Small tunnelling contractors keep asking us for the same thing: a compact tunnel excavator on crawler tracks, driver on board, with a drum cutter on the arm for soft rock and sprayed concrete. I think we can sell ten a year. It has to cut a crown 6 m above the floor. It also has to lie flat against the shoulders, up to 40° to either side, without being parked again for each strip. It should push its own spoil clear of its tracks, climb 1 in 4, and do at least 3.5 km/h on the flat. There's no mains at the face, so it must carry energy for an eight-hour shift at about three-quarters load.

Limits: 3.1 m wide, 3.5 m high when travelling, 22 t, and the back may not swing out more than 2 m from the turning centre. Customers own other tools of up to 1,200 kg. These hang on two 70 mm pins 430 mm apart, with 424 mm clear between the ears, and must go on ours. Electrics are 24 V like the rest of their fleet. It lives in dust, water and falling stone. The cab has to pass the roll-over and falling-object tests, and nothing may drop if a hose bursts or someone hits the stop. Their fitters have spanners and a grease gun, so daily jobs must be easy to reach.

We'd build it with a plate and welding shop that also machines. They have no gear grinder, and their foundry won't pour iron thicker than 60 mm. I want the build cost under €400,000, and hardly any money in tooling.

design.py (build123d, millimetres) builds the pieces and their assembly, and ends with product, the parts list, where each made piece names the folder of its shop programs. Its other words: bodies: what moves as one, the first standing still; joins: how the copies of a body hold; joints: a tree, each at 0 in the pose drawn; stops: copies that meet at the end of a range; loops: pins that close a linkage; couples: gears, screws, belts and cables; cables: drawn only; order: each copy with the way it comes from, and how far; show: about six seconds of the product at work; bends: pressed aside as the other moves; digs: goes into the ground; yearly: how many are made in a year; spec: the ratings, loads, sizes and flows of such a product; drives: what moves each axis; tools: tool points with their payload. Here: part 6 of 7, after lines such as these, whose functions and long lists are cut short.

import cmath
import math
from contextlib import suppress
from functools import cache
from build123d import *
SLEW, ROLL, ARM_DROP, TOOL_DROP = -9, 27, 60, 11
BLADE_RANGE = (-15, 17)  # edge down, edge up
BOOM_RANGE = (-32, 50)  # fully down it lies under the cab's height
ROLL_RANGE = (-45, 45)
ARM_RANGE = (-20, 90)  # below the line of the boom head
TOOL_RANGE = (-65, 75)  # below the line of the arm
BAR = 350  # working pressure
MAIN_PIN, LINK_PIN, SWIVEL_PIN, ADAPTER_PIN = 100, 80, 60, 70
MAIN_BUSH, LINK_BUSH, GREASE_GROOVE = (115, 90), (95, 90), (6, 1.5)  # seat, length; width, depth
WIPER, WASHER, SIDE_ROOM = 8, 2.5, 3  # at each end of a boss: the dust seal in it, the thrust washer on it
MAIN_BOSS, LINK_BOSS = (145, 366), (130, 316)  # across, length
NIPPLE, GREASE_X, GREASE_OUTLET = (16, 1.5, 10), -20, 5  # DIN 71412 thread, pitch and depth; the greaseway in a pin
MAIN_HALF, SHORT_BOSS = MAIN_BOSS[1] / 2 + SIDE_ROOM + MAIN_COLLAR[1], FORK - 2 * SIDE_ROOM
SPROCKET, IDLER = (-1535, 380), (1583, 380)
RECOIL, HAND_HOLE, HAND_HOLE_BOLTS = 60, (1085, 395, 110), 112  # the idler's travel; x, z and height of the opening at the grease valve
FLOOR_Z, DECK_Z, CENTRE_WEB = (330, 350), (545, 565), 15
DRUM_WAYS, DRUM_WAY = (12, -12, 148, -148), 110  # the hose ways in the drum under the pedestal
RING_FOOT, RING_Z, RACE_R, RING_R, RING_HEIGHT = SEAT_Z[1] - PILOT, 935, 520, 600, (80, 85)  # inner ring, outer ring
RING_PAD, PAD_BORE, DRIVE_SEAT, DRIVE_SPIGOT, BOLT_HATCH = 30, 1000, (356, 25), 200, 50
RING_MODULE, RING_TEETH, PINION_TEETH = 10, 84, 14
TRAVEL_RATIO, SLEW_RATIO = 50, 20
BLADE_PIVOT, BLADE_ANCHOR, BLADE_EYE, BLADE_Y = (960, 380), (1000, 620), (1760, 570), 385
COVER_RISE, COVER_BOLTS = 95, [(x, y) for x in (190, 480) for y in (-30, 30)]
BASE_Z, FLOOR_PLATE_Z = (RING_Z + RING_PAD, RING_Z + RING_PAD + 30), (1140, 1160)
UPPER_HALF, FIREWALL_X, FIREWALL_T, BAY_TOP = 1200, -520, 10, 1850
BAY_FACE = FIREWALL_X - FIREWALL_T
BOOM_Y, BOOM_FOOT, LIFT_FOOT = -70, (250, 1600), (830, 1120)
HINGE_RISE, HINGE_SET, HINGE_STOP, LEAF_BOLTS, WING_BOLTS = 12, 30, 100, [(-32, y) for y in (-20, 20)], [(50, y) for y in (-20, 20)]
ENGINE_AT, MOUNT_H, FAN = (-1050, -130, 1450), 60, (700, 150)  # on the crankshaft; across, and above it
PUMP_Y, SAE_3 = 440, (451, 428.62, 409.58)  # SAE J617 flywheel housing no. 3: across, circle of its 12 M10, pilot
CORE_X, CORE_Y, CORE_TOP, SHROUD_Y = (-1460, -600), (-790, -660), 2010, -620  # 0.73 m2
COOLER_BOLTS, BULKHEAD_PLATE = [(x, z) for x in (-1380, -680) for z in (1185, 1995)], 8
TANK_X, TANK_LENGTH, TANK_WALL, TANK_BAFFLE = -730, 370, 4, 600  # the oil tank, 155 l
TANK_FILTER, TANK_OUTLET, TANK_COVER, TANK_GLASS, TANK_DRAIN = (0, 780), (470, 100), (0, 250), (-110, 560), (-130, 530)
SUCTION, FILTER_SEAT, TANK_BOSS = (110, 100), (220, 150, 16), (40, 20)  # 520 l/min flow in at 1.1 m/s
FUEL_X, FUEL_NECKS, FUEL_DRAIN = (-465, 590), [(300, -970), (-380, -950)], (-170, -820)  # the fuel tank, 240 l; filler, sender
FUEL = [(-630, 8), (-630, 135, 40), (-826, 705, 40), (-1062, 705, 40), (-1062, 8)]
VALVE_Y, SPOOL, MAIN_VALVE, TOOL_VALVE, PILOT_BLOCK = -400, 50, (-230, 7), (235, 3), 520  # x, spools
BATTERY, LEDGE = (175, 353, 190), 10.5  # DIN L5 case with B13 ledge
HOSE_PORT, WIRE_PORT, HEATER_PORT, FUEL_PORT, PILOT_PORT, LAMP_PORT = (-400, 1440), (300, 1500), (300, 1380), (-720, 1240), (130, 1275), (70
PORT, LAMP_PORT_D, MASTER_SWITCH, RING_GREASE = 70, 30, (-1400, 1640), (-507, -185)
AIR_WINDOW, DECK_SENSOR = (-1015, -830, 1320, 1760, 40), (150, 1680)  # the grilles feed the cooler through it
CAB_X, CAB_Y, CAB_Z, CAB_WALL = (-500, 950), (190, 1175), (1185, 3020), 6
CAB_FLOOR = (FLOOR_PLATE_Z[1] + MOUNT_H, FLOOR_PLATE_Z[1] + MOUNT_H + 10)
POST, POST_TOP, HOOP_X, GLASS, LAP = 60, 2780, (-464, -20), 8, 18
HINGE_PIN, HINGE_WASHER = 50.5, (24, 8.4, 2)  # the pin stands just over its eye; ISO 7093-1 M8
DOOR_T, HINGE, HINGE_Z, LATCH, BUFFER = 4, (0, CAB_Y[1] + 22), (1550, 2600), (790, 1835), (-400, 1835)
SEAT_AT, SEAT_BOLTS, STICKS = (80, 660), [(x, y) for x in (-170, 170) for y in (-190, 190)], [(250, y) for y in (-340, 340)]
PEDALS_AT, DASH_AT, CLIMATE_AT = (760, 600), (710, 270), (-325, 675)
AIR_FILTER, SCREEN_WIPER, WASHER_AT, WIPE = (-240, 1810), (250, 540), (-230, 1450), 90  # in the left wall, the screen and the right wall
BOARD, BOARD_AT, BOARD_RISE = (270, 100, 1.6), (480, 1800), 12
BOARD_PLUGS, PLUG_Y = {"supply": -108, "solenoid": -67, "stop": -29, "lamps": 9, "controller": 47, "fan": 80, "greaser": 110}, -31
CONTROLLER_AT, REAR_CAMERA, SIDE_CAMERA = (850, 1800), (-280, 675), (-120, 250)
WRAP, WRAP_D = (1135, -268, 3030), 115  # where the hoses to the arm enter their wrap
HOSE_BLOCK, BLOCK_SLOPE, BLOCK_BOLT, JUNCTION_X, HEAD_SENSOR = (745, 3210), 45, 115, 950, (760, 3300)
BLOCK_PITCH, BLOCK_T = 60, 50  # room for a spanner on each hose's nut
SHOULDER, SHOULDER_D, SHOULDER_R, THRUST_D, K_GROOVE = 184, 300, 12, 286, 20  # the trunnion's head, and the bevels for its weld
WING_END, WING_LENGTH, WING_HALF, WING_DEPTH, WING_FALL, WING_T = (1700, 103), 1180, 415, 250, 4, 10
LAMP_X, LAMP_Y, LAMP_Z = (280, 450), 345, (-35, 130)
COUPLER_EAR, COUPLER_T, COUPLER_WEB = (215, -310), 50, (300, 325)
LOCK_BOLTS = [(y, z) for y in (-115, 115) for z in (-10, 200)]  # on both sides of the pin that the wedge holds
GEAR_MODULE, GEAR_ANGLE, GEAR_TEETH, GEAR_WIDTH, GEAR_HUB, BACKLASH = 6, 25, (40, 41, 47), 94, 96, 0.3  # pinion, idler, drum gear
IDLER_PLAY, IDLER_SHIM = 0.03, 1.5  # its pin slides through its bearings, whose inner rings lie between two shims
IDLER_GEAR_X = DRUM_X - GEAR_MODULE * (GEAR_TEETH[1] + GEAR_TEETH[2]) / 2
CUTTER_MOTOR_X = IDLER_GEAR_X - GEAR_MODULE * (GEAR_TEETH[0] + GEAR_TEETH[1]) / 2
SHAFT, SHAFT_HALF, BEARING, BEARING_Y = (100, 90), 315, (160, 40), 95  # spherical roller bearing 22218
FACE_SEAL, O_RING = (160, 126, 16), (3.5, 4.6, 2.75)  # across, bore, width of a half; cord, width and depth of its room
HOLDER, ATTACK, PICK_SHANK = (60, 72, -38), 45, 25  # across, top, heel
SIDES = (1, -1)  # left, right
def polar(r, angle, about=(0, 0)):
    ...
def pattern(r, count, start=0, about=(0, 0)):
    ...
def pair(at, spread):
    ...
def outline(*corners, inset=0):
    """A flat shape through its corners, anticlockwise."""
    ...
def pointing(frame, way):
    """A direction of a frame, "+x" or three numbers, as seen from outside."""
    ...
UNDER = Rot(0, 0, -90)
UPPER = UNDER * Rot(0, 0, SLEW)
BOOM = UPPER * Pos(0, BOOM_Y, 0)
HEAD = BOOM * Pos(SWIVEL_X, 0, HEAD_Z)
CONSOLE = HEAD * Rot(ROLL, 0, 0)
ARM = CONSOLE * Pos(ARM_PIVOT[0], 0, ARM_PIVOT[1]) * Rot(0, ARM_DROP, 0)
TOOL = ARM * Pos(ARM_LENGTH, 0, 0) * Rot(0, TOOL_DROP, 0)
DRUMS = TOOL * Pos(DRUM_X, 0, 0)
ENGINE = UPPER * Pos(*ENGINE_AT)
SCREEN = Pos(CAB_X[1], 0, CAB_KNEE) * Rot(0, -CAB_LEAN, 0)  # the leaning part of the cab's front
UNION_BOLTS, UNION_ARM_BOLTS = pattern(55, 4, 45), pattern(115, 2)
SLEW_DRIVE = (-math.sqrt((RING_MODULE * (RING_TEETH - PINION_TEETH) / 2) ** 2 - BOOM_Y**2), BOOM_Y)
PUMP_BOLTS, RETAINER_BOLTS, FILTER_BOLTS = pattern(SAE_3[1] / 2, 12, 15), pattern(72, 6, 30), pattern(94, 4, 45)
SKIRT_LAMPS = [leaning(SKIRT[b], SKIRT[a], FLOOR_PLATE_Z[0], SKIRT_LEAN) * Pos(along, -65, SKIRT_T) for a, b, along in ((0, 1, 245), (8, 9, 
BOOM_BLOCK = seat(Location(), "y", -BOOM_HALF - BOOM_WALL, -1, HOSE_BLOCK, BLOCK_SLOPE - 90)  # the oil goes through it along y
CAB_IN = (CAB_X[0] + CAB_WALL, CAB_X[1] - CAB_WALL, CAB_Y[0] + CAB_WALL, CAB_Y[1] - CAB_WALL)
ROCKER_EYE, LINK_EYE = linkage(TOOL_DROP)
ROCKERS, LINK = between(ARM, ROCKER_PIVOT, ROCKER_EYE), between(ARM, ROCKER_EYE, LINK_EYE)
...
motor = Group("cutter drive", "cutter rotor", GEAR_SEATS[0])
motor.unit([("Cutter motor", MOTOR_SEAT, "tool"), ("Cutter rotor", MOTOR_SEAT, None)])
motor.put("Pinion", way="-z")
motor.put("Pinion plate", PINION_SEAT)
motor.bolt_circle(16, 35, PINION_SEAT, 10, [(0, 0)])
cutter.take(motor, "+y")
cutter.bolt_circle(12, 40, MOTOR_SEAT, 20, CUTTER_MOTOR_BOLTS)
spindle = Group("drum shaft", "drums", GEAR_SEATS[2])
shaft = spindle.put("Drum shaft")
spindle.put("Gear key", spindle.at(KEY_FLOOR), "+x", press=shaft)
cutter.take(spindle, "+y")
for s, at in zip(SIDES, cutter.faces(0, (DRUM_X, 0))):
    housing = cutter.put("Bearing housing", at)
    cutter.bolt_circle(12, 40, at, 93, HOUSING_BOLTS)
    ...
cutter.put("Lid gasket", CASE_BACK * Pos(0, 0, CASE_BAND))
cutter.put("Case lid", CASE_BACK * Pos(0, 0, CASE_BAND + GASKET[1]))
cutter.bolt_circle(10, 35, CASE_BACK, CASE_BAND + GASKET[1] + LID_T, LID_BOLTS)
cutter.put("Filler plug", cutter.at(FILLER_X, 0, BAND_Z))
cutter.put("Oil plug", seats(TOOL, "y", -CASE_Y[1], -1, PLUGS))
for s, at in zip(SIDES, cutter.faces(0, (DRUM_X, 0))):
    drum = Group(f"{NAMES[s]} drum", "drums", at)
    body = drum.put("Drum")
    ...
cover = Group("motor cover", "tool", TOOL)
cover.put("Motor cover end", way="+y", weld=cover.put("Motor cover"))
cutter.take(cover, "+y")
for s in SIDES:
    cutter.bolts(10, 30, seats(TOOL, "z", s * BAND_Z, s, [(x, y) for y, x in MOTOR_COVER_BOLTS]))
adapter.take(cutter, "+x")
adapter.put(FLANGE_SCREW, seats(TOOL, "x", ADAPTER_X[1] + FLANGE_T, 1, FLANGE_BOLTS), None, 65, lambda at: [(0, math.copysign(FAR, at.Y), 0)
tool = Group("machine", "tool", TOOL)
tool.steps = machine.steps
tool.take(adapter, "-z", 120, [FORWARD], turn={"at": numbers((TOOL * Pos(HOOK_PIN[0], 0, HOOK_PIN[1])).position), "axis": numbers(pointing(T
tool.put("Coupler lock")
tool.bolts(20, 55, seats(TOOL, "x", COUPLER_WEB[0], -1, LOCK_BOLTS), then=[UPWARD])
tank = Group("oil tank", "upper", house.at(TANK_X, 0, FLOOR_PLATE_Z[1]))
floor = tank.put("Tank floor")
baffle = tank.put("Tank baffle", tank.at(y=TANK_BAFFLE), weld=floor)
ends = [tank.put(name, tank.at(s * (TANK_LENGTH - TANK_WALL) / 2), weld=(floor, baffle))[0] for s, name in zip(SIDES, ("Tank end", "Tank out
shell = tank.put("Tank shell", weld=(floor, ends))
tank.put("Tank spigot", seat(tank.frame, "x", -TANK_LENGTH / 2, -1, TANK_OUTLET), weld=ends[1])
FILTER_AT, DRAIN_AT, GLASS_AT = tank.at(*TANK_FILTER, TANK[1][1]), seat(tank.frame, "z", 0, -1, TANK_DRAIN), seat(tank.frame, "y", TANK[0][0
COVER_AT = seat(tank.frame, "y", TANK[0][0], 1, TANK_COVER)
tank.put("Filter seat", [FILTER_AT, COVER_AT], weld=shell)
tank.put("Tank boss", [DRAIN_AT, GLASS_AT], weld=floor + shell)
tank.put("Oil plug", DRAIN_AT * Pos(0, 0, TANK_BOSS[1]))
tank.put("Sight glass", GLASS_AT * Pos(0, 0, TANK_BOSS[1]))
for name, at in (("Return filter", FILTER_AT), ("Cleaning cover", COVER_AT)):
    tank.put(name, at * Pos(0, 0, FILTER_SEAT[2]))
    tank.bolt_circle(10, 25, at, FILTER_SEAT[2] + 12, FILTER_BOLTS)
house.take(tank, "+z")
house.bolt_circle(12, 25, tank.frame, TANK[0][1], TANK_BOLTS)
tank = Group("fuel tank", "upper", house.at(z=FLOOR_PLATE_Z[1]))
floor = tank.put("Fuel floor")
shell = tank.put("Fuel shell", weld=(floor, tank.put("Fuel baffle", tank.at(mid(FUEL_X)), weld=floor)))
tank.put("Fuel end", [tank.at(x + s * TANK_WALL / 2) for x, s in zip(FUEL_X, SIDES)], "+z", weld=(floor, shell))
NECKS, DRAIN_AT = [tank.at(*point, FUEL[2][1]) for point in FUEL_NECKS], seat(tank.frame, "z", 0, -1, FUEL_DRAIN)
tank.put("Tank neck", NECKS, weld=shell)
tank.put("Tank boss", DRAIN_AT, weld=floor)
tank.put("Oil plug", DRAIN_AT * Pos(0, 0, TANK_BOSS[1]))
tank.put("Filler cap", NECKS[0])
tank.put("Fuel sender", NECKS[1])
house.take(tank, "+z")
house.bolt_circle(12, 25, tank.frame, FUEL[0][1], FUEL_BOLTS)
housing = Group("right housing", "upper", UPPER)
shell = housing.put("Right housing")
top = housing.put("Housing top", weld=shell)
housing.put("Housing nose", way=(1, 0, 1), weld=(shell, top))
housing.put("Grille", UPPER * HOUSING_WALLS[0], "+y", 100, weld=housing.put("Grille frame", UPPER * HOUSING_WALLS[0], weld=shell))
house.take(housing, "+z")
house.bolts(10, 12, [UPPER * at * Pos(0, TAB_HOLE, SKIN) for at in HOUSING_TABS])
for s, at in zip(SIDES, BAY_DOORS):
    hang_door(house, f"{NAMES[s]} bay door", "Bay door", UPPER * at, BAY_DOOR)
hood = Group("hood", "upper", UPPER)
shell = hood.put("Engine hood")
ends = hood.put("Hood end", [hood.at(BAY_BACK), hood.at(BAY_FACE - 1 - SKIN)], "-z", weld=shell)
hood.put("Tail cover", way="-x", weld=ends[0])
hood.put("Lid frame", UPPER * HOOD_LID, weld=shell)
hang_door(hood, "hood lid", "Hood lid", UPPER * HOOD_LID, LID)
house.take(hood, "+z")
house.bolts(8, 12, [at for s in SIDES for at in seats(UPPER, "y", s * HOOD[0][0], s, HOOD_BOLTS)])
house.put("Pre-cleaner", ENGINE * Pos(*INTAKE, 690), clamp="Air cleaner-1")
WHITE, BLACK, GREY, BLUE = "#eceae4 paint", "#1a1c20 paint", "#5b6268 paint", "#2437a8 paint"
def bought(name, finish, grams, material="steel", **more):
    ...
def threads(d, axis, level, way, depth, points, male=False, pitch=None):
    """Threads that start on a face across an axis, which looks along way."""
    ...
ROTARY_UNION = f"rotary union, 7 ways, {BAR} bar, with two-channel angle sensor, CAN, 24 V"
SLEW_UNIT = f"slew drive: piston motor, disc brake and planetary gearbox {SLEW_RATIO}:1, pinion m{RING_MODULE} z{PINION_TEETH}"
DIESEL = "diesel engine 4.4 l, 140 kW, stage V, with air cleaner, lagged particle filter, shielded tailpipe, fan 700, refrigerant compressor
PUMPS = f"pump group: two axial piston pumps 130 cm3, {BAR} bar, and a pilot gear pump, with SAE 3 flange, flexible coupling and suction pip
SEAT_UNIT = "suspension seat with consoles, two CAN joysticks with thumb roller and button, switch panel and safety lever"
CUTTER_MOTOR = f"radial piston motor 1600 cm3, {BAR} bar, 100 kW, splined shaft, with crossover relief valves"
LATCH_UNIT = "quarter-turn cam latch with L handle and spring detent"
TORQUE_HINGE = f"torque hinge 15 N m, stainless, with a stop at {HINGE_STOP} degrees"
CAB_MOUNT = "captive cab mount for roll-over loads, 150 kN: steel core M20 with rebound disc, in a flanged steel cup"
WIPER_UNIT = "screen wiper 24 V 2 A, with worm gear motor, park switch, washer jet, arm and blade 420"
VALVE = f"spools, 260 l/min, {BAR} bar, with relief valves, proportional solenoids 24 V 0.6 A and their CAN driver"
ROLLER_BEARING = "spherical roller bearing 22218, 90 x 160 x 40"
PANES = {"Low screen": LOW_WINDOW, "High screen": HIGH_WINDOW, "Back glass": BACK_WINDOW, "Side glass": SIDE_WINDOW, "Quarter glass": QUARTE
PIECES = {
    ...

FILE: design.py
    "Union body": bought(ROTARY_UNION, BLACK, 28000, threads=threads(12, "z", DECK_Z[1], -1, 25, UNION_BOLTS)),
    "Union spindle": bought(ROTARY_UNION, BLACK, 20000),
    "Slew motor": bought(SLEW_UNIT, BLACK, 85000),
    "Slew rotor": bought(SLEW_UNIT, "steel", 8000),
    "Slew pinion": bought(SLEW_UNIT, "steel", 32000),
    "Engine": bought(DIESEL, GREY, 492000, "cast iron", threads=threads(10, "y", PUMP_Y, 1, 22, PUMP_BOLTS)),
    "Air cleaner": bought(DIESEL, "black plastic", 5000, "PP"),
    "Pre-cleaner": bought("cyclone pre-cleaner with band clamp, 90 mm", "#eceae4 plastic", 1200, "PP"),
    "Pump group": bought(PUMPS, BLACK, 144000, "cast iron"),
    "Cooler pack": bought("cooler pack 140 kW for water, oil and charge air, with fan shroud, expansion tank and condenser", BLACK, 115000, "aluminium", threads=threads(10, "y", CORE_Y[0], -1, 20, COOLER_BOLTS)),
    "Main valve": bought(f"control valve, {MAIN_VALVE[1]} {VALVE}", BLACK, 120000, "cast iron"),
    "Tool valve": bought(f"control valve, {TOOL_VALVE[1]} {VALVE}; the cutter's spool has a proportional relief valve on its feed, and shuts both ports when centred", BLACK, 55000, "cast iron"),
    "Pilot block": bought("pilot supply block 35 bar, with accumulator and lock solenoid 24 V 1 A", BLACK, 12000),
    "Return filter": bought("tank-top return filter 600 l/min, 10 um, with breather and flange O-ring", BLACK, 12000, "aluminium"),
    "Cleaning cover": bought(f"blind flange for a tank opening of {FILTER_SEAT[1]}, with flange O-ring", "aluminium", 1500, "aluminium"),
    "Sight glass": bought("oil sight glass M20 with bonded seal", "aluminium", 30, "aluminium", threads=threads(20, "z", 0, 1, 12, [(0, 0)], True)),
    "Fuel sender": bought("fuel level sender with pick-up and return, M70x2", BLACK, 900, "aluminium", threads=threads(70, "z", 20, 1, 20, [(0, 0)], True, 2)),
    "Filler cap": bought("fuel filler cap, vented, M70x2", BLACK, 400, "aluminium", threads=threads(70, "z", 20, 1, 20, [(0, 0)], True, 2)),
    "Rubber mount": bought("rubber mount 84 x 60, M16 stud and socket", "black rubber", 900, threads=threads(16, "z", 0, 1, 18, [(0, 0)], True) + threads(16, "z", MOUNT_H, 1, 30, [(0, 0)])),
    "Mount cup": bought(CAB_MOUNT, BLACK, 2200),
    "Mount rubber": bought(CAB_MOUNT, "black rubber", 200, "rubber NR"),
    "Mount core": bought(CAB_MOUNT, "zinc steel", 1400, threads=threads(20, "z", MOUNT_TOP, 1, 38, [(0, 0)])),
    "Friction leaf": bought(TORQUE_HINGE, "steel", 350, "stainless steel 304", threads=threads(6, "z", 0, -1, 8, LEAF_BOLTS)),
    "Friction wing": bought(TORQUE_HINGE, "steel", 300, "stainless steel 304", threads=threads(6, "z", DOOR_T, -1, 8, WING_BOLTS)),
    "Battery": bought("starter battery 12 V 100 Ah, DIN L5", "black plastic", 24000, "PP"),
    "Battery clamp": bought("battery hold-down clamp for B13 ledges", "zinc steel", 380),
    "Grease pump": bought("central lubrication pump 24 V 1.5 A, 4 l", "black plastic", 8000, "PA6"),
    "Extinguisher": bought("powder extinguisher 4 kg with bracket", "#c0281e paint", 7000),
    "Skirt lamp": bought("LED lamp 24 V 5 W in a rubber grommet for a 56 mm hole", "clear", 150, "rubber"),
    "Work lamp": bought("LED work lamp 24 V 24 W", BLACK, 1100, "aluminium", threads=threads(10, "z", 0, 1, 18, [(0, 0)])),
    "Hinge pin": bought("weld-on hinge leaf with pin 14, tapped M8", BLACK, 300, threads=threads(8, "z", HINGE_PIN, 1, 20, [(0, 0)])),
    "Hinge washer": bought("large washer ISO 7093-1 M8", BLACK, 6),
    "Hinge eye": bought("weld-on hinge leaf with eye 14", BLACK, 300),
    "Grab handle": bought("weld-on grab handle 380 x 70, tube 20", BLACK, 450),
    "Latch body": bought(LATCH_UNIT, BLACK, 120),
    "Latch handle": bought(LATCH_UNIT, BLACK, 180, threads=threads(6, "z", CAM_Z - 4.8, -1, 14, [(0, 0)])),
    "Latch cam": bought("ramped latch cam 90 with inside handle, square 9", "zinc steel", 250),
    "Door seal": bought("door lip seal 12 x 8, EPDM foam", "black rubber", 180, "foam"),
    "Door holder": bought("rubber-faced door magnet 40 x 40, 200 N, M6 stud", "black rubber", 200, threads=threads(6, "z", 0, 1, CAB_WALL, [(0, 0)], True)),
    "Seat": bought(SEAT_UNIT, "dark grey plastic", 55000, threads=threads(20, "z", 640, 1, 25, STICKS)),
    "Joystick": bought(SEAT_UNIT, "black plastic", 2000, threads=threads(20, "z", 0, 1, 20, [(0, 0)], True)),
    "Pedals": bought("travel pilot valve with two pedals and levers", BLACK, 12000),
    "Display": bought("CAN display 10 inch, 24 V 0.5 A", "black plastic", 1500, "PC", threads=threads(6, "x", 0, 1, 12, pair((0, 0), 37.5))),
    "Stop button": bought("emergency stop button in a box, 1 NC, 24 V 6 A", "#c0281e plastic", 200, "PC", threads=threads(6, "x", 0, 1, 12, pair((0, 0), 24))),
    "Key switch": bought("start key switch in a box, 24 V 6 A", "black plastic", 200, "PC", threads=threads(6, "x", 0, 1, 12, pair((0, 0), 24))),
    "Climate unit": bought("heater and air conditioner, with water core, evaporator and fan 24 V 4 A", "black plastic", 16000, "PP"),
    "Air filter": bought("cab fresh-air filter H13 in a box, with gasket", BLACK, 3500, threads=threads(6, "z", 0, -1, 12, AIR_FILTER_BOLTS)),
    "Wiper motor": bought(WIPER_UNIT, BLACK, 1500, threads=threads(6, "z", -CAB_WALL, 1, 12, pattern(55, 2, 90))),
    "Wiper arm": bought(WIPER_UNIT, BLACK, 400),
    "Washer tank": bought("washer tank 2 l with pump 24 V 1 A and bracket", "#eceae4 plastic", 2600, "HDPE"),
    "Controller": bought("mobile machine controller, CAN, 24 V 2 A", "aluminium", 1300, "aluminium"),
    "Camera": bought("infrared camera 24 V 3 W", BLACK, 450, "aluminium"),
    "Board spacer": bought("spacer M4 x 12, male and female", "brass", 4, "brass", threads=threads(4, "z", 0, 1, 6, [(0, 0)], True) + threads(4, "z", BOARD_RISE, 1, 9, [(0, 0)])),
    "Cab grommet": bought(f"grommet {PORT} x {CAB_WALL}", "black rubber", 30, "rubber EPDM"),
    "Firewall grommet": bought(f"grommet {PORT} x {FIREWALL_T}", "black rubber", 40, "rubber EPDM"),
    "Deck grommet": bought(f"push-in cable sleeve {LAMP_PORT_D} x 20", "black rubber", 20, "rubber EPDM"),
    "Edge trim": bought(f"edge trim for {FIREWALL_T} mm plate", "black rubber", 150, "rubber EPDM"),
    "Master switch": bought("battery master switch 24 V 250 A with a 30 A strip fuse", "black plastic", 450, "PA6", threads=threads(6, "z", 0, 1, 12, pattern(28, 2, 90))),
    "Roof glass": bought(f"laminated safety glass {GLASS} mm, curved roof pane", "clear", 10500, "glass"),
    **{name: bought(f"laminated safety glass {GLASS} mm, {name.lower()}", "clear", round(outline(*window, inset=-LAP).area * GLASS * 0.0025), "glass") for name, window in PANES.items()},
    "Hose block": bought(f"hose bulkhead block, 10 ways, {BAR} bar", BLACK, 13000),
    "Arm hose block": bought(f"hose junction block, 6 ways, {BAR} bar", BLACK, 17000),
    "Junction box": bought("junction box with terminals, IP67", WHITE, 600, "aluminium"),
    "Tilt sensor": bought("two-channel tilt sensor with gyro, CAN in and out, 24 V, M12 stud", "dark grey plastic", 300, "aluminium", threads=threads(12, "z", 0, 1, 18, [(0, 0)], True)),
    "Coupler lock": bought("coupler lock: spring-closed hydraulic wedge with check valve, 300 kN", BLACK, 55000, threads=threads(20, "x", COUPLER_WEB[1], -1, 35, LOCK_BOLTS)),
    "Cutter motor": bought(CUTTER_MOTOR, BLACK, 48000, "cast iron"),
    "Cutter rotor": bought(CUTTER_MOTOR, "steel", 24000, threads=threads(16, "z", MOTOR_SHAFT_END, -1, 28, [(0, 0)])),
    "Outer race": bought(ROLLER_BEARING, "steel", 2000),
    "Inner race": bought(ROLLER_BEARING, "steel", 1400),
    "Drum seal": bought(f"metal face seal {FACE_SEAL[1]} x {FACE_SEAL[0]} x {2 * FACE_SEAL[2]}, two lapped rings with NBR torics", "steel", 550, "cast iron"),
    "Drum O-ring": bought(f"O-ring {SHAFT[1] - 1} x {O_RING[0]}", "black rubber", 4, "rubber NBR"),
    "Main seal": bought(f"pivot dust seal {MAIN_PIN} x {MAIN_BUSH[0]} x {WIPER}", "black rubber", 60, "TPU"),
    "Link seal": bought(f"pivot dust seal {LINK_PIN} x {LINK_BUSH[0]} x {WIPER}", "black rubber", 50, "TPU"),
    "Trunnion seal": bought(f"V-ring for a shaft of {THRUST_D}", "black rubber", 45, "rubber NBR"),
    "Main washer": bought(f"hardened pivot shim {MAIN_PIN} x {MAIN_BOSS[0]} x {WASHER}", "steel", 170),
    "Link washer": bought(f"hardened pivot shim {LINK_PIN} x {LINK_BOSS[0]} x {WASHER}", "steel", 160),
    "Hatch plug": bought(f"push-in plug for a {BOLT_HATCH} mm hole", "black rubber", 65, "rubber NBR"),
    "Filler plug": bought("flanged screw plug M24 with bonded seal", GREY, 270, threads=threads(24, "z", 0, 1, 24, [(0, 0)], True)),
    "Lift valve": bought(RAMS["Lift"].name, "zinc steel", 9000, threads=threads(24, "y", -RAMS["Lift"].outside / 2, -1, 20, [LIFT_BANJO], True)),
    "Gear key": bought("parallel key DIN 6885 A 28x16x90", "steel", 300),
    "Idler shim": bought(f"shim ring DIN 988 90x110x{IDLER_SHIM}", "steel", 37),
    "Oil plug": bought("magnetic screw plug M20 with bonded seal", GREY, 65, threads=threads(20, "z", 0, 1, 22, [(0, 0)], True)),
    "Grease nipple": bought("grease nipple DIN 71412 A M16x1.5", "zinc steel", 10, threads=threads(NIPPLE[0], "z", 0, 1, 7, [(0, 0)], True, NIPPLE[1])),
    "Pick holder": bought(f"weld-on holder for {PICK_SHANK} mm picks, forged", BLUE, 1700),
    "Pick": bought(f"round-shank pick {PICK_SHANK} with carbide tip and spring sleeve", "steel", 650),
    SMALL_SCREW: {"bought": "ISO4762 M4x8"},
    FLANGE_SCREW: {"bought": "ISO4762 M20x60"},

    **{name: {"bought": "ISO4017 " + name.split()[1]} for name in PLACES if name.startswith("Bolt")},
}
for name, ram in RAMS.items():
    PIECES[f"{name} cylinder"], PIECES[f"{name} rod"] = bought(ram.name, WHITE if name in ("Swivel", "Arm") else BLACK, ram.grams[0]), bought(ram.name, "chrome", ram.grams[1])
PIECES["Lift cylinder"]["threads"] = threads(24, "y", -RAMS["Lift"].outside / 2, -1, 22, [LIFT_BANJO])
PIECES["Blade cylinder"]["threads"] = threads(12, "z", COVER_RISE, 1, 20, COVER_BOLTS)

# ================================================================ motion

JOINTS, LOOPS, COUPLES, DRIVES = [], [], [], []


def axle(frame, point=(0, 0), axis="-y"):
    return {"at": numbers((frame * Pos(point[0], 0, point[1])).position), "axis": numbers(pointing(frame, axis))}


def hinge(name, on, moves, frame, point=(0, 0), axis="-y", **more):
    JOINTS.append({"name": name, "type": "hinge", "on": on, "moves": moves, **axle(frame, point, axis), **more})


def drive(joint, by, rated, peak, speed):
    DRIVES.append({"joint": joint, "by": by, "rated": rated, "peak": peak, "speed": speed, "brake": joint != "drums"})


for k, s in enumerate(SIDES, 1):
    side, at = NAMES[s], TRACKS[s].frame
    hinge(f"{side} track", "undercarriage", f"{side} sprocket", at, SPROCKET, "+y")
    hinge(f"{side} travel rotor", "undercarriage", f"{side} travel rotor", at, SPROCKET, "+y")
    COUPLES.append({"follows": f"{side} travel rotor", "drive": f"{side} track", "ratio": -TRAVEL_RATIO, "between": [f"Travel rotor-{k}", f"Travel hub-{k}"], "unit": True})
    drive(f"{side} track", [f"Travel motor-{k}", f"Travel rotor-{k}"], 20000, 26000, 200)  # the speed that half of 260 l/min gives on the flat
for s, body, at, shell in ROLLERS:
    k = SIDES.index(s) + 1
    carrier = f"{body} yoke" if body.endswith("idler") else "undercarriage"
    if carrier != "undercarriage":  # the idler gives way to a trapped stone; its spring holds it forward
        JOINTS.append({"name": f"{NAMES[s]} recoil", "type": "slide", "on": "undercarriage", "moves": carrier, **axle(at, axis="+x"), "range": [-RECOIL, 0], "holds_by": [f"Recoil unit-{k}", f"Idler yoke-{k}"]})
    hinge(body, carrier, body, at, axis="+y")
    COUPLES.append({"follows": body, "drive": f"{NAMES[s]} track", "between": [shell, f"Sprocket-{k}"], "belt": f"Track-{k}"})

hinge("blade", "undercarriage", "blade", UNDER, BLADE_PIVOT, range=BLADE_RANGE)
hinge("slew", "undercarriage", "upper", UPPER, (0, RING_Z), "+z")
hinge("slew pinion", "upper", "slew pinion", SLEW_AT, axis="+z")
hinge("slew rotor", "upper", "slew rotor", SLEW_AT, axis="+z")
hinge("boom", "upper", "boom", BOOM, BOOM_FOOT, range=BOOM_RANGE)
hinge("swivel", "boom", "console", HEAD, axis="+x", range=[a - ROLL for a in ROLL_RANGE])
hinge("arm", "console", "arm", ARM, range=[ARM_DROP - a for a in reversed(ARM_RANGE)])
hinge("tool", "arm", "tool", TOOL, range=[TOOL_DROP - a for a in reversed(TOOL_RANGE)])
hinge("rockers", "arm", "rockers", ROCKERS)
hinge("push link", "rockers", "push link", LINK)
LOOPS.append({"between": ["push link", "tool"], **axle(ARM, LINK_EYE)})
hinge("drums", "tool", "drums", DRUMS, axis="+y")
hinge("idler gear", "tool", "idler gear", TOOL, (IDLER_GEAR_X, 0), "+y")
hinge("cutter rotor", "tool", "cutter rotor", TOOL, (CUTTER_MOTOR_X, 0), "+y")
hinge("door", "upper", "door", UPPER * Pos(*HINGE, HINGE_Z[0]), axis="+z", range=[0, 180], after={"latch": -90}, holds_by="hand")  # wide open, its magnet holds it
hinge("latch", "door", "latch", LATCH_SEAT, axis="+z", range=[-90, 0], holds_by=door_latch[::-1])
STOPS = [{"joint": "door", "at": 0, "between": ["Door-1", "Cab left wall-1"]}, {"joint": "door", "at": 180, "between": ["Door-1", "Door holder-1"]}]
for (name, (place, size, panel, hinge_halves, latch_halves)), frame in zip(SERVICE_DOORS.items(), ("Left bay frame-1", "Right bay frame-1", "Lid frame-1")):
    hinge(name, "upper", name, place, (0, HINGE_RISE), range=[0, HINGE_STOP], after={f"{name} latch": -90}, holds_by=hinge_halves[::-1])
    hinge(f"{name} latch", name, f"{name} latch", place * Pos(*latch_at(size), DOOR_T), axis="+z", range=[-90, 0], holds_by=latch_halves[::-1])
    STOPS += [{"joint": name, "at": 0, "between": [panel, frame]}, {"joint": name, "at": HINGE_STOP, "between": hinge_halves[::-1]}]
hinge("wiper", "upper", "wiper", WIPER_SEAT, axis="+z", range=[-WIPE, 0], holds_by=["Wiper arm-1", "Wiper motor-1"])
COUPLES += [
    {"follows": "slew pinion", "drive": "slew", "ratio": -RING_TEETH / PINION_TEETH, "between": ["Slew pinion-1", "Inner ring-1"]},
    {"follows": "slew rotor", "drive": "slew pinion", "ratio": SLEW_RATIO, "between": ["Slew rotor-1", "Slew pinion-1"], "unit": True},
    {"follows": "idler gear", "drive": "drums", "ratio": -GEAR_TEETH[2] / GEAR_TEETH[1], "between": ["Idler gear-1", "Drum gear-1"]},
    {"follows": "cutter rotor", "drive": "idler gear", "ratio": -GEAR_TEETH[1] / GEAR_TEETH[0], "between": ["Pinion-1", "Idler gear-1"]},
]
for name, (barrel_on, rod_on) in {"Blade": ("undercarriage", "blade"), "Lift": ("upper", "boom"), "Swivel": ("console", "boom"), "Arm": ("console", "arm"), "Tool": ("arm", "rockers")}.items():
    for k, (barrel, rod) in enumerate(zip(BARRELS[name], RODS[name])):
        label, length = ram_label(name, k), (rod.position - barrel.position).length
        hinge(f"{label} barrel", barrel_on, f"{label} barrel", barrel)
        JOINTS.append({"name": f"{label} rod", "type": "slide", "on": f"{label} barrel", "moves": f"{label} rod", **axle(rod, axis="+x"), "range": [RAMS[name].closed - length, RAMS[name].open - length]})
        LOOPS.append({"between": [f"{label} rod", rod_on], **axle(rod)})  # the bushes in a cylinder's eyes are not drawn

# The cylinders push at 350 bar with a tenth lost to friction: "rated" on their shortest lever, "peak" on their lever in the pose drawn; there no speed takes over 260 l/min.
# Their "brake" is the hose-burst valve that holds the load; of a pair, one is named and the rating is that of both
drive("blade", ["Blade cylinder-1", "Blade rod-1"], 130000, 145000, 12)
drive("slew", ["Slew motor-1", "Slew rotor-1"], 40000, 50000, 69)
drive("boom", ["Lift cylinder-1", "Lift rod-1"], 290000, 510000, 15)
drive("swivel", ["Swivel cylinder-1", "Swivel rod-1"], 72000, 98000, 40)
drive("arm", ["Arm cylinder-1", "Arm rod-1"], 175000, 295000, 25)
drive("tool", ["Tool cylinder-1", "Tool rod-1"], 55000, 145000, 50)
drive("drums", ["Cutter motor-1", "Cutter rotor-1"], 8000, 9500, 510)  # 85 a minute on 160 l/min

SHOWN = ("left track", "right track", "blade", "slew", "boom", "swivel", "arm", "tool", "drums")
SHOW = [
    (45, 45, 12, 12, 14, 0, 22, 20, 360, 1.2),
    (90, 90, 0, 30, 16, 15, 45, 25, 900, 1.1),
    (90, 90, 0, 9, 30, -27, 50, 10, 1440, 1.2),
    (90, 90, 0, -14, 16, -66, 45, 25, 1980, 1.2),
    (45, 45, 0, -5, 10, -40, 20, 35, 2340, 1.1),
    (0, 0, 0, 0, 0, 0, 0, 0, 2520, 1.1),
]

# ================================================================ hoses and cables

CABLES = []  # a hose is a solid line that ends on the face of its port, without fittings or clips
DN12, DN16 = 20, 24  # across compact spiral hoses of these bores, ISO 18752, 350 bar


def stations(runs):
    places = [(body, (frame * Pos(*point)).position) for body, frame, *points in runs for point in points]
    return places, [b - a for (_, a), (_, b) in zip(places, places[1:])]


def line(d, *runs, finish="black rubber", ends=()):
    """A hose or cable that hangs free through runs of (body, frame, point, point, ...); ends are the ways in which its fittings hold it."""
    places, chords = stations(runs)
    ways = [(a.normalized() + b.normalized()).normalized() for a, b in zip(chords[:1] + chords, chords + chords[-1:])]
    ways = [ends[0], *ways[1:-1], ends[1]] if ends else ways
    CABLES.append({"d": d, "finish": finish, "through": [[body, numbers(at), numbers(way)] for (body, at), way in zip(places, ways)]})


def laid(d, *runs, finish="black rubber"):
    """One that is clipped down in straight lengths; its points are the corners, which it rounds."""
    places, chords = stations(runs)
    wanted = [0] + [6 * d * math.tan(math.radians(a.get_angle(b)) / 2) + 2 for a, b in zip(chords, chords[1:])] + [0]
    share = [min(1, 0.96 * chord.length / (a + b)) for chord, a, b in zip(chords, wanted, wanted[1:])]
    reach = [r * min(a, b) for r, a, b in zip(wanted, [1] + share, share + [1])]
    way = [[places[k + e][0], numbers(places[k + e][1] + chord.normalized() * reach[k + e] * (1 - 2 * e)), numbers(chord.normalized())] for k, chord in enumerate(chords) for e in (0, 1)]
    CABLES.append({"d": d, "finish": finish, "through": way})


def on_upper(*points):
    return "upper", UPPER, *points


def on_barrel(name, k, *points):
    return f"{ram_label(name, k)} barrel", BARRELS[name][k], *points


def port(x, side, rise=70):
    """The first stretch of a hose from a valve section's inner (1) or outer (-1) port."""
    return (x, VALVE_Y + side * 40, PORT_Z), (x, VALVE_Y + side * 40, PORT_Z + rise)


def on_engine(*points):
    return "upper", ENGINE, *points


def bunched(centre, count, radius, start=0):
    """The places of so many lines, side by side in one grommet."""
    return pattern(radius, count, start, centre)


# Oil: tank, pumps, valves, cooler, filter and tank again
_, _, SLEW_SPOOL, _, LIFT_SPOOL, ARM_SPOOL, TOOL_SPOOL, SWIVEL_SPOOL, LOCK_SPOOL, CUTTER_SPOOL = sections(*MAIN_VALVE) + sections(*TOOL_VALVE)
OUTLET_AT, VALVE_TOP = (TANK_OUTLET[0], FLOOR_PLATE_Z[1] + TANK_OUTLET[1]), BASE_Z[1] + 220
line(125, on_upper((TANK_X - TANK_LENGTH / 2 - 30, *OUTLET_AT), (ENGINE_AT[0] + 40, *OUTLET_AT)))  # suction, 100 inside
laid(35, on_upper((-1050, 480, 1600), (-1050, 480, 1715), (-1050, 240, 1715), (-740, 240, 1715), (-740, -100, 1560), (-740, -455, 1385), (-433, -455, 1384), (-433, -455, VALVE_TOP)))
laid(35, on_upper((-1050, 720, 1600), (-1050, 720, 1755), (-1050, 285, 1755), (-690, 285, 1715), (-690, -40, 1560), (-690, -340, 1505), (-380, -340, 1505), (-200, -510, 1440), (128, -510, 1440), (128, -445, VALVE_TOP)))
laid(60, on_upper((-433, -350, VALVE_TOP), (-433, -350, 1450), (-650, -530, 1450), (-650, SHROUD_Y, 1450)))  # return, 50 inside

laid(60, on_upper((-650, SHROUD_Y, 1780), (-650, 190, 1780), (TANK_X, 345, 1936), (TANK_X, TANK_FILTER[1] - 90, 1936)))
line(45, on_upper((100, -420, 1110), (5, -420, 1110)))  # the tool valve's return

# Pilot oil: from its pump through the lock solenoid to both valves and the pedals, and from those to the travel spools
laid(14, on_upper((-1050, 860, 1508), (-1050, 860, 1640), (-960, 780, 1640), (-960, 325, 1690), (-575, 325, 1690), (-575, -290, 1440), (-300, -300, 1440), (555, -305, 1400), (555, -350, 1105)))
line(14, on_upper((PILOT_BLOCK - 52, -360, 1070), (370, -360, 1070)))
line(14, on_upper((100, -350, 1170), (5, -350, 1170)))
laid(12, on_upper((540, -330, 1080), (540, -292, 1080), (450, -297, 1180), (220, -297, 1240), (145, -297, 1262), (145, 290, 1268), (330, 380, 1262), (660, 560, 1255), (720, 560, 1255)))
laid(18, on_upper((720, 520, 1255), (640, 520, 1255), (330, 410, 1285), (118, 330, 1280), (118, 150, 1280), (110, -190, 1230), (-10, -240, 1140), (-10, -315, 1140)))

# Engine: coolant and charge air to the cooler and back, and fuel
for name, d, (x, z) in (("hot water", 50, (-800, 1935)), ("cold water", 50, (-1385, 1300)), ("hot air", 65, (-1385, 1935)), ("cold air", 65, (-735, 1880))):
    u, w = ENGINE_PIPES[name][1]
    laid(d, on_engine((u, -60, w), (u, -125, w)), on_upper((x, SHROUD_Y + 90, z), (x, SHROUD_Y, z)))
FUEL_WAYS, SENDER_Z = bunched(FUEL_PORT, 4, 14, 45), FLOOR_PLATE_Z[1] + FUEL[2][1] + 35
for k, (d, (y, z)) in enumerate(zip((12, 12, 5), FUEL_WAYS)):  # feed, return, and the level sender's lead to the engine's controller
    start, x = FUEL_NECKS[1][1] + 18 * (1 - k), -575 + 14 * (k % 2)
    laid(d, on_upper((FUEL_NECKS[1][0] - 48, start, SENDER_Z), (-480, start, SENDER_Z), (-480, start, 1790), (-480, y, 1420 - 30 * k), (-480, y, z), (x, y, z), (x, -250 + 25 * k, z), (-780, -250 + 25 * k, 1375), (-890, -250 + 25 * k, 1375)))

# Cab air: filtered fresh air, the heater's water, and refrigerant from compressor to condenser, evaporator and back
laid(80, on_upper((-310, CAB_IN[3] - 100, 1825), (-310, 810, 1825), (-310, 810, CAB_FLOOR[1] + 330)))


def from_climate(y, z, x):
    return (-330 + 3 * (HEATER_PORT[0] - y), CLIMATE_AT[1] - 240, z), (-330 + 3 * (HEATER_PORT[0] - y), y, z), (x, y, z)


for y, z in bunched(HEATER_PORT, 2, 12, 90):
    laid(22, on_upper(*from_climate(y, z, -660), (-660, -90, z), (-890, -90, z)))
laid(16, on_upper(*from_climate(HEATER_PORT[0] - 18, HEATER_PORT[1], -630), (-630, -200, 1440), (-720, -200, 1470), (-790, -200, 1470)))
laid(12, on_upper(*from_climate(HEATER_PORT[0] + 19, HEATER_PORT[1], -700), (-700, -300, 1290), (-660, -480, 1290), (-660, SHROUD_Y, 1290)))
laid(14, on_upper((-790, -300, 1470), (-735, -300, 1470), (-720, -330, 1250), (-700, -480, 1250), (-700, SHROUD_Y, 1250)))

# Slew motor, and through the rotary union to the travel motors and the blade
for side in SIDES:
    x = SLEW_DRIVE[0] + side * 30
    laid(DN16, on_upper(port(SLEW_SPOOL, side)[0], (SLEW_SPOOL, VALVE_Y + side * 40, 1395 - 5 * side), (x, -240, 1480), (x, SLEW_DRIVE[1] - 85, 1480)))
for k, (u, v) in enumerate(pattern(38, 6, 15)):
    x = -150 + 24 * k
    laid(DN12, on_upper((x, VALVE_Y + 85, 1180), (x, -240, 1182), ((x + u) / 2, v - 110, 1270), (u, v, 1270), (u, v, 1130)))
laid(14, on_upper((-185, VALVE_Y + 85, 1180), (-185, -240, 1200), (-120, -120, 1300), (0, 0, 1320), (0, 0, 1130)))  # the travel motors' leak oil


def drum_way(angle, r, aside=0, rise=0):
    """A point on the line through one of the drum's hose ways."""
    return *polar(aside, angle + 90, polar(r, angle)), WEB_MIDDLE + rise


for k, s in enumerate(SIDES):
    fore, aft = s * DRUM_WAYS[0], s * DRUM_WAYS[2]
    laid(14, ("undercarriage", UNDER, (-74, s * 30, 760), (-225, s * 78, 760), (-245, s * 80, 477), drum_way(aft, 470, 0, 30), drum_way(aft, 590, 0, 30), (-900, s * 890, 477), (-1120, s * 890, 477), (-1460, s * 890, 474)))
    for e in SIDES:
        y, down = 890 + e * 16, (-255 - e * 15, s * (30 + e * 15))
        laid(24, ("undercarriage", UNDER, (-74, s * 30, 830 + e * 30), (*down, 830 + e * 30), (*down, 447), drum_way(aft, 470, -s * e * 15), drum_way(aft, 590, -s * e * 15), (-900, s * y, 447), (-1120, s * y, 447), (-1424, s * y, 425)))
        ram, z = RAMS["Blade"], 447 + e * 12
        under = [(375 - e * 12, 170, -108), (375 - e * 12, -240 + e * 12, -112)] * (s < 0)  # on the right they cross under the barrel
        laid(16, ("undercarriage", UNDER, (-74, s * 30, 690 + e * 15), (-205, s * (50 + e * 10), 690 + e * 15), (-195, s * (52 + e * 10), z), (0, s * 110, z), (900, s * 110, z)), on_barrel("Blade", k, *under, ram.port(e, 150 - e * 12), ram.port(e)))

# Lift cylinder: a hose to its valve, one to its rod end, and from there a steel line that opens the valve to lower the boom
LIFT_FACE, LIFT_PORT = LIFT_VALVE[2] + 33, RAMS["Lift"].closed - RAMS["Lift"].nose - RAMS["Lift"].gland - 10
line(28, on_upper(*port(LIFT_SPOOL, -1, 90), (-70, -520, 1530), (300, -545, 1390), (640, -535, 1280), (860, -470, 1235)), on_barrel("Lift", 0, (330, -300, 30), (620, -245, 20), (960, -240, 5), (LIFT_PORT - 10, -132, 0)))
line(28, on_upper(*port(LIFT_SPOOL, 1, 90), (-40, -330, 1480), (400, -330, 1500), (640, -315, 1580)), on_barrel("Lift", 0, (370, -165, 140), (250, LIFT_FACE, 45)))
line(20, on_barrel("Lift", 0, (LIFT_VALVE[1], LIFT_FACE, 0), (430, LIFT_FACE, 0), (750, -120, -25), (LIFT_PORT - 150, -116, -5), (LIFT_PORT - 25, -116, 0)), finish="zinc steel")

# Up the boom to its hose block: size, spool, port, bow in x and y, row and column in the block
FEEDS = [(32, CUTTER_SPOOL, -1, 240, -640, 1, 1), (32, CUTTER_SPOOL, 1, 300, -540, 1, 0), (24, SWIVEL_SPOOL, -1, 150, -600, -1, 1), (24, SWIVEL_SPOOL, 1, 170, -500, -1, 0)]
FEEDS += [(28, TOOL_SPOOL, -1, 130, -460, 0, 1), (28, TOOL_SPOOL, 1, 190, -400, 0, 0), (28, ARM_SPOOL, -1, 50, -420, -1, -1), (28, ARM_SPOOL, 1, 90, -350, 0, -1), (14, LOCK_SPOOL, -1, 200, -440, 1.2, -1)]
SLACK = 170  # each hose bows forward so far, which the lowered boom takes up


def at_block(row, column, *reaches):
    """Points on a way through the boom's hose block, so far behind (negative) or before it."""
    return "boom", BOOM * BOOM_BLOCK, *((row * BLOCK_PITCH, math.copysign(BLOCK_T / 2, reach) + reach * (abs(reach) > 1), 105 + column * BLOCK_PITCH) for reach in reaches)


def below_block(row, column):
    return "boom", BOOM, (HOSE_BLOCK[0] - 250 + row * 45, -290 - column * 55, 2800)


for d, spool, side, x, y, row, column in FEEDS:
    line(d, on_upper(*port(spool, side, 130), (x + SLACK, VALVE_Y + side * 45, 1680), (x, y, 2120)), below_block(row, column), at_block(row, column, -130, -1))
LEAK_CLIP = (-200, -490, 1580)
line(18, on_upper(LEAK_CLIP, (SLACK, -520, 1760), (30, -525, 2150)), below_block(0.75, -1), at_block(0.75, -1, -130, -1), ends=(pointing(UPPER, "+x"), pointing(BOOM * BOOM_BLOCK, "+y")))  # the cutter's leak oil
laid(18, on_upper(LEAK_CLIP, (-290, -490, 1580), (-430, -490, 1498), (-600, -490, 1498), (-600, -490, 1680), (-600, 200, 1740), (-600, 345, 1740)))  # goes to the tank by itself

# The six hoses to the arm meet in one wrap, which is one line
for (d, row, column), (u, v) in zip(((24, 0, 1), (24, 0, 0), (18, 0.75, -1), (14, 1.2, -1), (32, 1, 0), (32, 1, 1)), pattern(38, 6, -30)):
    laid(d, at_block(row, column, 1, 215 - 40 * row), ("boom", BOOM, (WRAP[0] + u, WRAP[1] + v, 3290 - 60 * row), (WRAP[0] + u, WRAP[1] + v, WRAP[2])))
# It runs forward beside the console, and its loop holds the length that the raised and rolled arm takes up
WRAP_RUN = ("boom", BOOM, WRAP, (1280, -300, 2770)), ("console", UPPER, (1570, -435, 2680), (1870, -520, 2655))
WRAP_LOOP = "arm", UPPER, (2160, -610, 2620), (2405, -635, 2460), (2460, -480, 2225), (2340, -220, 2195), (2300, 5, 2390)
line(WRAP_D, *WRAP_RUN, WRAP_LOOP, ("arm", ARM * ARM_BLOCK, (0, 0, 180)), ends=(pointing(BOOM, "-z"), pointing(ARM, (1, 1, 2))))

# Swivel, arm and tool cylinders: each hose ends on a valve block, which feeds both ends. The swivel cylinders are piped crosswise
# The tool cylinder's two hang in a bow ahead of the console, which keeps a radius of 120 as the barrel swings: its middle line
TOOL_BOW = [((570, -186, 25), (8, -25, 0)), ((674, -231, -50), (16, -24, -5)), ((784, -242, -126), (25, -18, -8)), ((898, -180, -150), (28, -8, -6))]
from_block = lambda y, z: ("arm", ARM * ARM_BLOCK, (82, y, z))
for e, (swivel_way, arm_way) in zip(SIDES, (((-1, 1), (-1, -1)), ((-1, 0), (0, -1)))):
    ram = RAMS["Swivel"]
    line(DN16, at_block(*swivel_way, 1, 110), ("boom", BOOM, (1080, -330 - e * 20, 3400), (1330, -440 - e * 20, 3280)), on_barrel("Swivel", 1, (220 + e * 5, -20 + e * 40, 230 - e * 20), ram.port(e)), ends=(pointing(BOOM * BOOM_BLOCK, "+y"), pointing(BARRELS["Swivel"][1], "-z")))
    laid(DN12, on_barrel("Swivel", 1, (ram.port(e)[0], -30, 85), (ram.port(e)[0], -110 - e * 11, 85)), on_barrel("Swivel", 0, (ram.port(-e)[0], -110 - e * 11, 85), (ram.port(-e)[0], -30, 85)))
    ram = RAMS["Arm"]
    line(28, at_block(*arm_way, 1, 110), ("boom", BOOM, (1080, -235, 3385 + e * 25), (1400, -360 + e * 16, 3220)), ("console", CONSOLE, (130, -440, -400 + e * 20)), on_barrel("Arm", 1, (ram.port(e)[0] - 60, -70, -290 - e * 20), ram.port(e, 70), ram.port(e)))
    bridge = [(330, y, -560 + e * 15) for y in (-330, 330)]
    laid(24, on_barrel("Arm", 1, (ram.port(e)[0], 20, -108), (ram.port(e)[0], 20, -200)), ("console", CONSOLE, bridge[0], (184, -330, -400 + e * 15), (184, 330, -400 + e * 15), bridge[1]), on_barrel("Arm", 0, ram.port(e, 92), ram.port(e)))
    ram = RAMS["Tool"]
    outlet, bow = from_block(e * 25, 145), [(x + e * u, y + e * v, z + e * w) for (x, y, z), (u, v, w) in TOOL_BOW]
    line(DN16, outlet, on_barrel("Tool", 0, *bow, ram.port(e)), ends=(pointing(ARM * ARM_BLOCK, "+x"), pointing(BARRELS["Tool"][0], (0, *polar(-1, ram.valve)))))

# Cutter: pressure, return and case drain; coupler lock
laid(30, from_block(25, 85), ("arm", ARM, (1090, -183, -300), (1160, -380, -335), (1300, -380, -290), (1380, -380, 5), (1560, -350, 40), (WING_END[0] + 4, -350, 48)))
laid(30, from_block(-25, 85), ("arm", ARM, (1130, -133, -293), (1215, -380, -380), (1345, -380, -320), (1425, -380, -25), (1570, -305, 30), (WING_END[0] + 4, -300, 48)))
line(42, ("arm", ARM, (1712, -350, 48), (1800, -352, 30), (2000, -372, -220)), ("tool", TOOL, (39, -490, -550), (414, -518, -600), (680, -400, -480), (790, -200, -330), (770, 40, -285), (700, 220, -215), (760, 268, -85), (CUTTER_MOTOR_X - 122, 240, -45)))
line(42, ("arm", ARM, (1712, -300, 48), (1800, -302, 30), (2000, -322, -225)), ("tool", TOOL, (39, -445, -570), (400, -465, -630), (650, -350, -540), (745, -160, -375), (715, 80, -340), (685, 290, -290), (680, 385, -120), (745, 310, 0), (850, 256, 8), (CUTTER_MOTOR_X - 130, 245, 15)))
laid(18, from_block(30, 38), ("arm", ARM, (1090, -188, -242), (1200, -188, -242), (1270, -188, 20), (1560, -250, 46), (WING_END[0] + 12, -250, 48)))
line(18, ("arm", ARM, (1712, -250, 48), (1800, -255, 30), (2000, -282, -225)), ("tool", TOOL, (39, -410, -560), (380, -420, -615), (560, -280, -595), (630, -20, -450), (690, 150, -330), (760, 280, -100), (850, 262, -38), (CUTTER_MOTOR_X - 130, 275, -15)))
laid(12, from_block(-30, 38), ("arm", ARM, (1040, -128, -232), (1090, -200, -222), (1150, -193, 30), (1600, -200, 46), (1800, -200, 48), (2000, -185, 160), (2150, -120, 200)), ("tool", TOOL, (90, -40, 220), (190, 0, 60), (COUPLER_WEB[1], 0, 60)))

# Grease: the pump feeds slew ring and boom foot; the other pins have nipples for a gun
laid(8, on_upper((-440, -295, 1620), (-440, -230, 1620), (-490, -200, 1500), (*RING_GREASE, 1380), (*RING_GREASE, RING_Z)))
laid(8, on_upper((-367, -370, 1650), (-300, -370, 1650), (-200, -300, 1650), (150, -345, 1600), (BOOM_FOOT[0], -380, 1580), (BOOM_FOOT[0], BOOM_Y - MAIN_HALF - 10, BOOM_FOOT[1] + GREASE_X)))

# Electrics. One rail: 24 V from two batteries in series, charged by the alternator (80 A).
# Through the master switch: starter 4 kW on 50 mm2; relay board 19 A on 6 mm2, behind a 30 A fuse. From the board, each on a fuse and a keyed plug of its own:
#   solenoids 5 A, through relay K1, whose coil runs through stop button and safety lever in series: it feeds the pilot lock (1 A) and both valves' drivers; without it the spools centre and the brakes close;
#   four lamps 2.4 A, through relay K2, which the controller switches; controller 3 A, with key switch, display, joysticks, cameras, five tilt sensors and the slew-angle sensor;
#   cab fan 4 A, and wiper and washer 3 A through their switch on the seat; grease pump 1.5 A.
# Controls. The pedals pilot the two travel spools. The other eight are worked by the controller, over CAN: the left stick slews and moves the arm, the right one boom and tool;
#   the left roller moves the blade, the right one the swivel; the right button starts and stops the cutter; the coupler opens on its switch and the left button together.
# From the slew angle and the tilt sensors on deck, boom, console, arm and coupler the controller knows where the drums are. It slows each move 500 before cab, tracks or the blade's whole sweep, and stops it 200 before them.
# It stops the front when a sensor's two channels disagree. With the arm rolled it sets the cutter's relief valve to what the slew drive can hold.
POLES = [(x - 64, y + s * 145, z + BATTERY[2] - 3) for x, y, z in BATTERY_AT for s in (-1, 1)]
over = lambda point, rise=60: (point[0], point[1], point[2] + rise)
SOCKET = lambda y, drop=60: ((-470, y, CONTROLLER_AT[1] - 88), (-470, y, CONTROLLER_AT[1] - 88 - drop))
STUD = lambda x: ((MASTER_SWITCH[0] + x, 1000, MASTER_SWITCH[1] - 40), (MASTER_SWITCH[0] + x, 1000, MASTER_SWITCH[1] - 110))
WIRE_WAYS, RED = bunched(WIRE_PORT, 9, 19), "#c0281e rubber"
DRIVERS = [(x + spools * SPOOL / 2 + 32, VALVE_Y) for x, spools in (MAIN_VALVE, TOOL_VALVE)]


def plug(name, drop=90, aside=0):
    """The first stretch of a cable from its plug on the board, out under the cover."""
    y, z = BOARD_AT[0] + BOARD_PLUGS[name] + aside, BOARD_AT[1] + PLUG_Y
    return (CAB_IN[0] + BOARD_RISE + 10, y, z), (-452, y, z - drop)


def through_firewall(k, depth):
    y, z = WIRE_WAYS[k]
    return (-430, y, z), (BAY_FACE - depth, y, z)


laid(12, on_upper(POLES[1], (POLES[1][0] + 70, *over(POLES[1], 45)[1:]), (POLES[2][0] + 70, *over(POLES[2], 45)[1:]), POLES[2]))
laid(14, on_upper(POLES[3], over(POLES[3]), *reversed(STUD(-20))), finish=RED)
laid(14, on_upper(*STUD(5), (-1250, 930, 1400), (-1250, 930, 1190), (-1250, 340, 1190), (-1000, 280, 1190), (-780, 250, 1190), (-760, 140, 1420), (-833, 140, 1420)), finish=RED)
laid(14, on_upper(POLES[0], over(POLES[0], 103), (-1275, 255, 1450)))
laid(14, on_upper(POLES[0], over(POLES[0], 55), (-1434, 180, 1402), (-1434, 180, FLOOR_PLATE_Z[1])))  # earth to the frame
line(8, on_upper((-300, 230, FLOOR_PLATE_Z[1]), (-270, 230, 1190), (-230, 230, CAB_FLOOR[0])))  # and past the cab's rubber mounts
laid(7, on_upper(*plug("supply", 90, -5), *through_firewall(1, 25), (-555, 325, 1875), (-555, 1000, 1875), (-620, 1000, 1800), (-1320, 1000, 1800), (-1320, 1000, 1660), (MASTER_SWITCH[0] + 35, 1000, 1660)), finish=RED)
laid(7, on_upper(*plug("supply", 100, 5), *through_firewall(0, 60), (-600, 285, 1178), (-1000, 262, 1172), (-1330, 240, 1172), (-1330, 240, 1420), over(POLES[0], 45), POLES[0]))
laid(6, on_upper(*plug("stop", 90, -4), (-445, 400, 1245), (-350, 330, 1245), (330, 235, 1245), (620, 215, 1245), (655, 210, 1400), (655, 210, 1740), (670, 250, 1794)))
laid(6, on_upper(*plug("stop", 90, 4), (-440, 950, 1620), (-200, 1000, 1660), (-120, 1000, 1750), (-70, 1000, 1750)))
laid(8, on_upper(*plug("solenoid"), *through_firewall(4, 36), (-566, -305, 1490), (-300, -315, 1470), (DRIVERS[0][0] - 10, -385, 1400), (DRIVERS[0][0] - 10, -385, DUCT_Z)))
laid(8, on_upper((DRIVERS[0][0] + 10, VALVE_Y, DUCT_Z), (DRIVERS[0][0] + 10, VALVE_Y, DUCT_Z + 35), (DRIVERS[1][0] - 10, VALVE_Y, DUCT_Z + 35), (DRIVERS[1][0] - 10, VALVE_Y, DUCT_Z)))  # with their CAN
laid(6, on_upper((DRIVERS[1][0] + 10, VALVE_Y, DUCT_Z), (DRIVERS[1][0] + 10, VALVE_Y, DUCT_Z + 30), (490, -350, DUCT_Z + 30), (490, -350, 1105)))
laid(6, on_upper(*plug("greaser", 130), *through_firewall(3, 34), (-564, -370, 1520), (-440, -370, 1525), (-440, -370, 1590)))
laid(7, on_upper(*plug("fan", 90, -4), (-380, 520, 1620), (-380, 520, 1560)))
laid(6, on_upper(*plug("fan", 110, 4), (-430, 380, 1620), (-150, 300, 1720), (-70, 300, 1720)))
laid(5, on_upper((-70, 280, 1740), (-140, 270, 1740), (WASHER_AT[0], 256, 1660), (WASHER_AT[0], 256, WASHER_AT[1] + 140)))
WIPER_BACK = (SCREEN * Pos(-60, SCREEN_WIPER[0], SCREEN_WIPER[1] - 80)).position
laid(6, on_upper((400, 290, 1780), (560, 205, 1830), (850, 205, 1850), (WIPER_BACK.X + 30, 230, WIPER_BACK.Z - 100), (WIPER_BACK.X, 230, WIPER_BACK.Z)))
laid(6, on_upper((WASHER_AT[0] + 55, 256, 1380), (-100, 256, 1380), (30, 268, 1400), (250, 203, 1800), (858, 205, 1838), (WIPER_BACK.X + 30, 270, WIPER_BACK.Z - 100), (WIPER_BACK.X, 270, WIPER_BACK.Z)))  # washer water
laid(7, on_upper(*plug("controller", 120), *reversed(SOCKET(785))))
laid(7, on_upper(*SOCKET(800, 90), *through_firewall(5, 70), (-800, 60, 1620), (-935, 60, 1620)))  # the engine's CAN
laid(6, on_upper(*SOCKET(815, 100), (-440, 520, 1590), (-400, 345, 1600), (-150, 340, 1750), (-70, 340, 1750)))  # joysticks and switches
laid(6, on_upper(*SOCKET(830, 110), (-470, 420, 1590), (-435, 410, 1245), (-345, 342, 1245), (430, 340, 1245), (600, 345, 1245), (650, 345, 1420), (675, 345, 1910)))
laid(6, on_upper(*SOCKET(845, 130), (-470, 430, 1570), (-430, 420, 1245), (-340, 354, 1245), (430, 352, 1245), (560, 352, 1245), (655, 290, 1400), (670, 290, 1684)))
for y, (u, v) in ((880, REAR_CAMERA), (900, SIDE_CAMERA)):
    laid(5, on_upper(*SOCKET(y, 950 - y), (-470, y + 185, 1660), (-420, y + 165, 2700), (-380, y + 150, 2950), (u, v, 2950), (u, v, CAB_Z[1])))
laid(6, on_upper(*plug("lamps", 90, -10), *through_firewall(8, 80), (-620, 275, 1182), (-945, 290, 1182), (-945, 425, 1182), (-945, 470, 1090), (-620, 980, 1080), (-490, 1060, 1085), (200, 1060, 1085), (480, 1010, 1070)), ("upper", UPPER * SKIRT_LAMPS[1], (0, 0, -70), (0, 0, -30)))
laid(6, on_upper(*plug("lamps", 100), *through_firewall(7, 26), (-556, 200, 1260), (-546, -600, 1200), (-552, *FUEL_WAYS[3]), (-490, *FUEL_WAYS[3]), (-480, -608, 1180), (640, -608, 1180), (*LAMP_PORT, 1215), (*LAMP_PORT, 1100)), ("upper", UPPER * SKIRT_LAMPS[0], (0, 0, -60), (0, 0, -30)))
UP_THE_BOOM = lambda y: ("boom", BOOM, (150, y, 1900), (330, y, 2500), (530, y, 2900), (530, y - 5, 3560), (720, y + 60, 3630), (JUNCTION_X - 130, y + 180, 3630), (JUNCTION_X - 58, y + 180, 3630))
laid(8, on_upper(*plug("lamps", 110, 10), *through_firewall(6, 46), (-585, -305, 1475), (-450, -305, 1485), (-200, -300, 1600)), UP_THE_BOOM(-198))
for s in SIDES:
    line(8, ("boom", BOOM, (JUNCTION_X + 58, s * 25, 3630), (1300, s * 40, 3650)), ("console", CONSOLE, (250, s * 60, 260), (620, s * 220, 300)), ("arm", ARM, (20, s * 300, 130), (240, s * 268, 55), (mid(LAMP_X) - 50, s * (LAMP_Y - 82), mid(LAMP_Z))))

# The CAN bus runs on from the deck's sensor to the valves' drivers, with a short branch to the rotary union's angle sensor, and up the boom from sensor to sensor
laid(6, on_upper((DRIVERS[0][0] + 23, -385, 1270), (60, -385, 1270), (60, -310, 1240), (70, -300, 1145), (70, -200, 1145), (110, 0, 1080), (60, 0, 1080)))
DECK_CAN = (BAY_FACE - 35, *DECK_SENSOR)
laid(6, on_upper(*SOCKET(860, 145), *through_firewall(2, 35), (DECK_CAN[0], 260, DECK_CAN[2]), (DECK_CAN[0], DECK_CAN[1] + 35, DECK_CAN[2])))
laid(6, on_upper((DECK_CAN[0], DECK_CAN[1] - 35, DECK_CAN[2]), (DECK_CAN[0], 40, DECK_CAN[2]), (-545, -330, 1520), (-300, -330, 1540), (DRIVERS[0][0] - 10, -415, 1400), (DRIVERS[0][0] - 10, -415, DUCT_Z)))
laid(6, on_upper((DRIVERS[1][0], -425, DUCT_Z), (DRIVERS[1][0], -425, 1420), (100, -335, 1460), (-130, -305, 1600)), UP_THE_BOOM(-208))
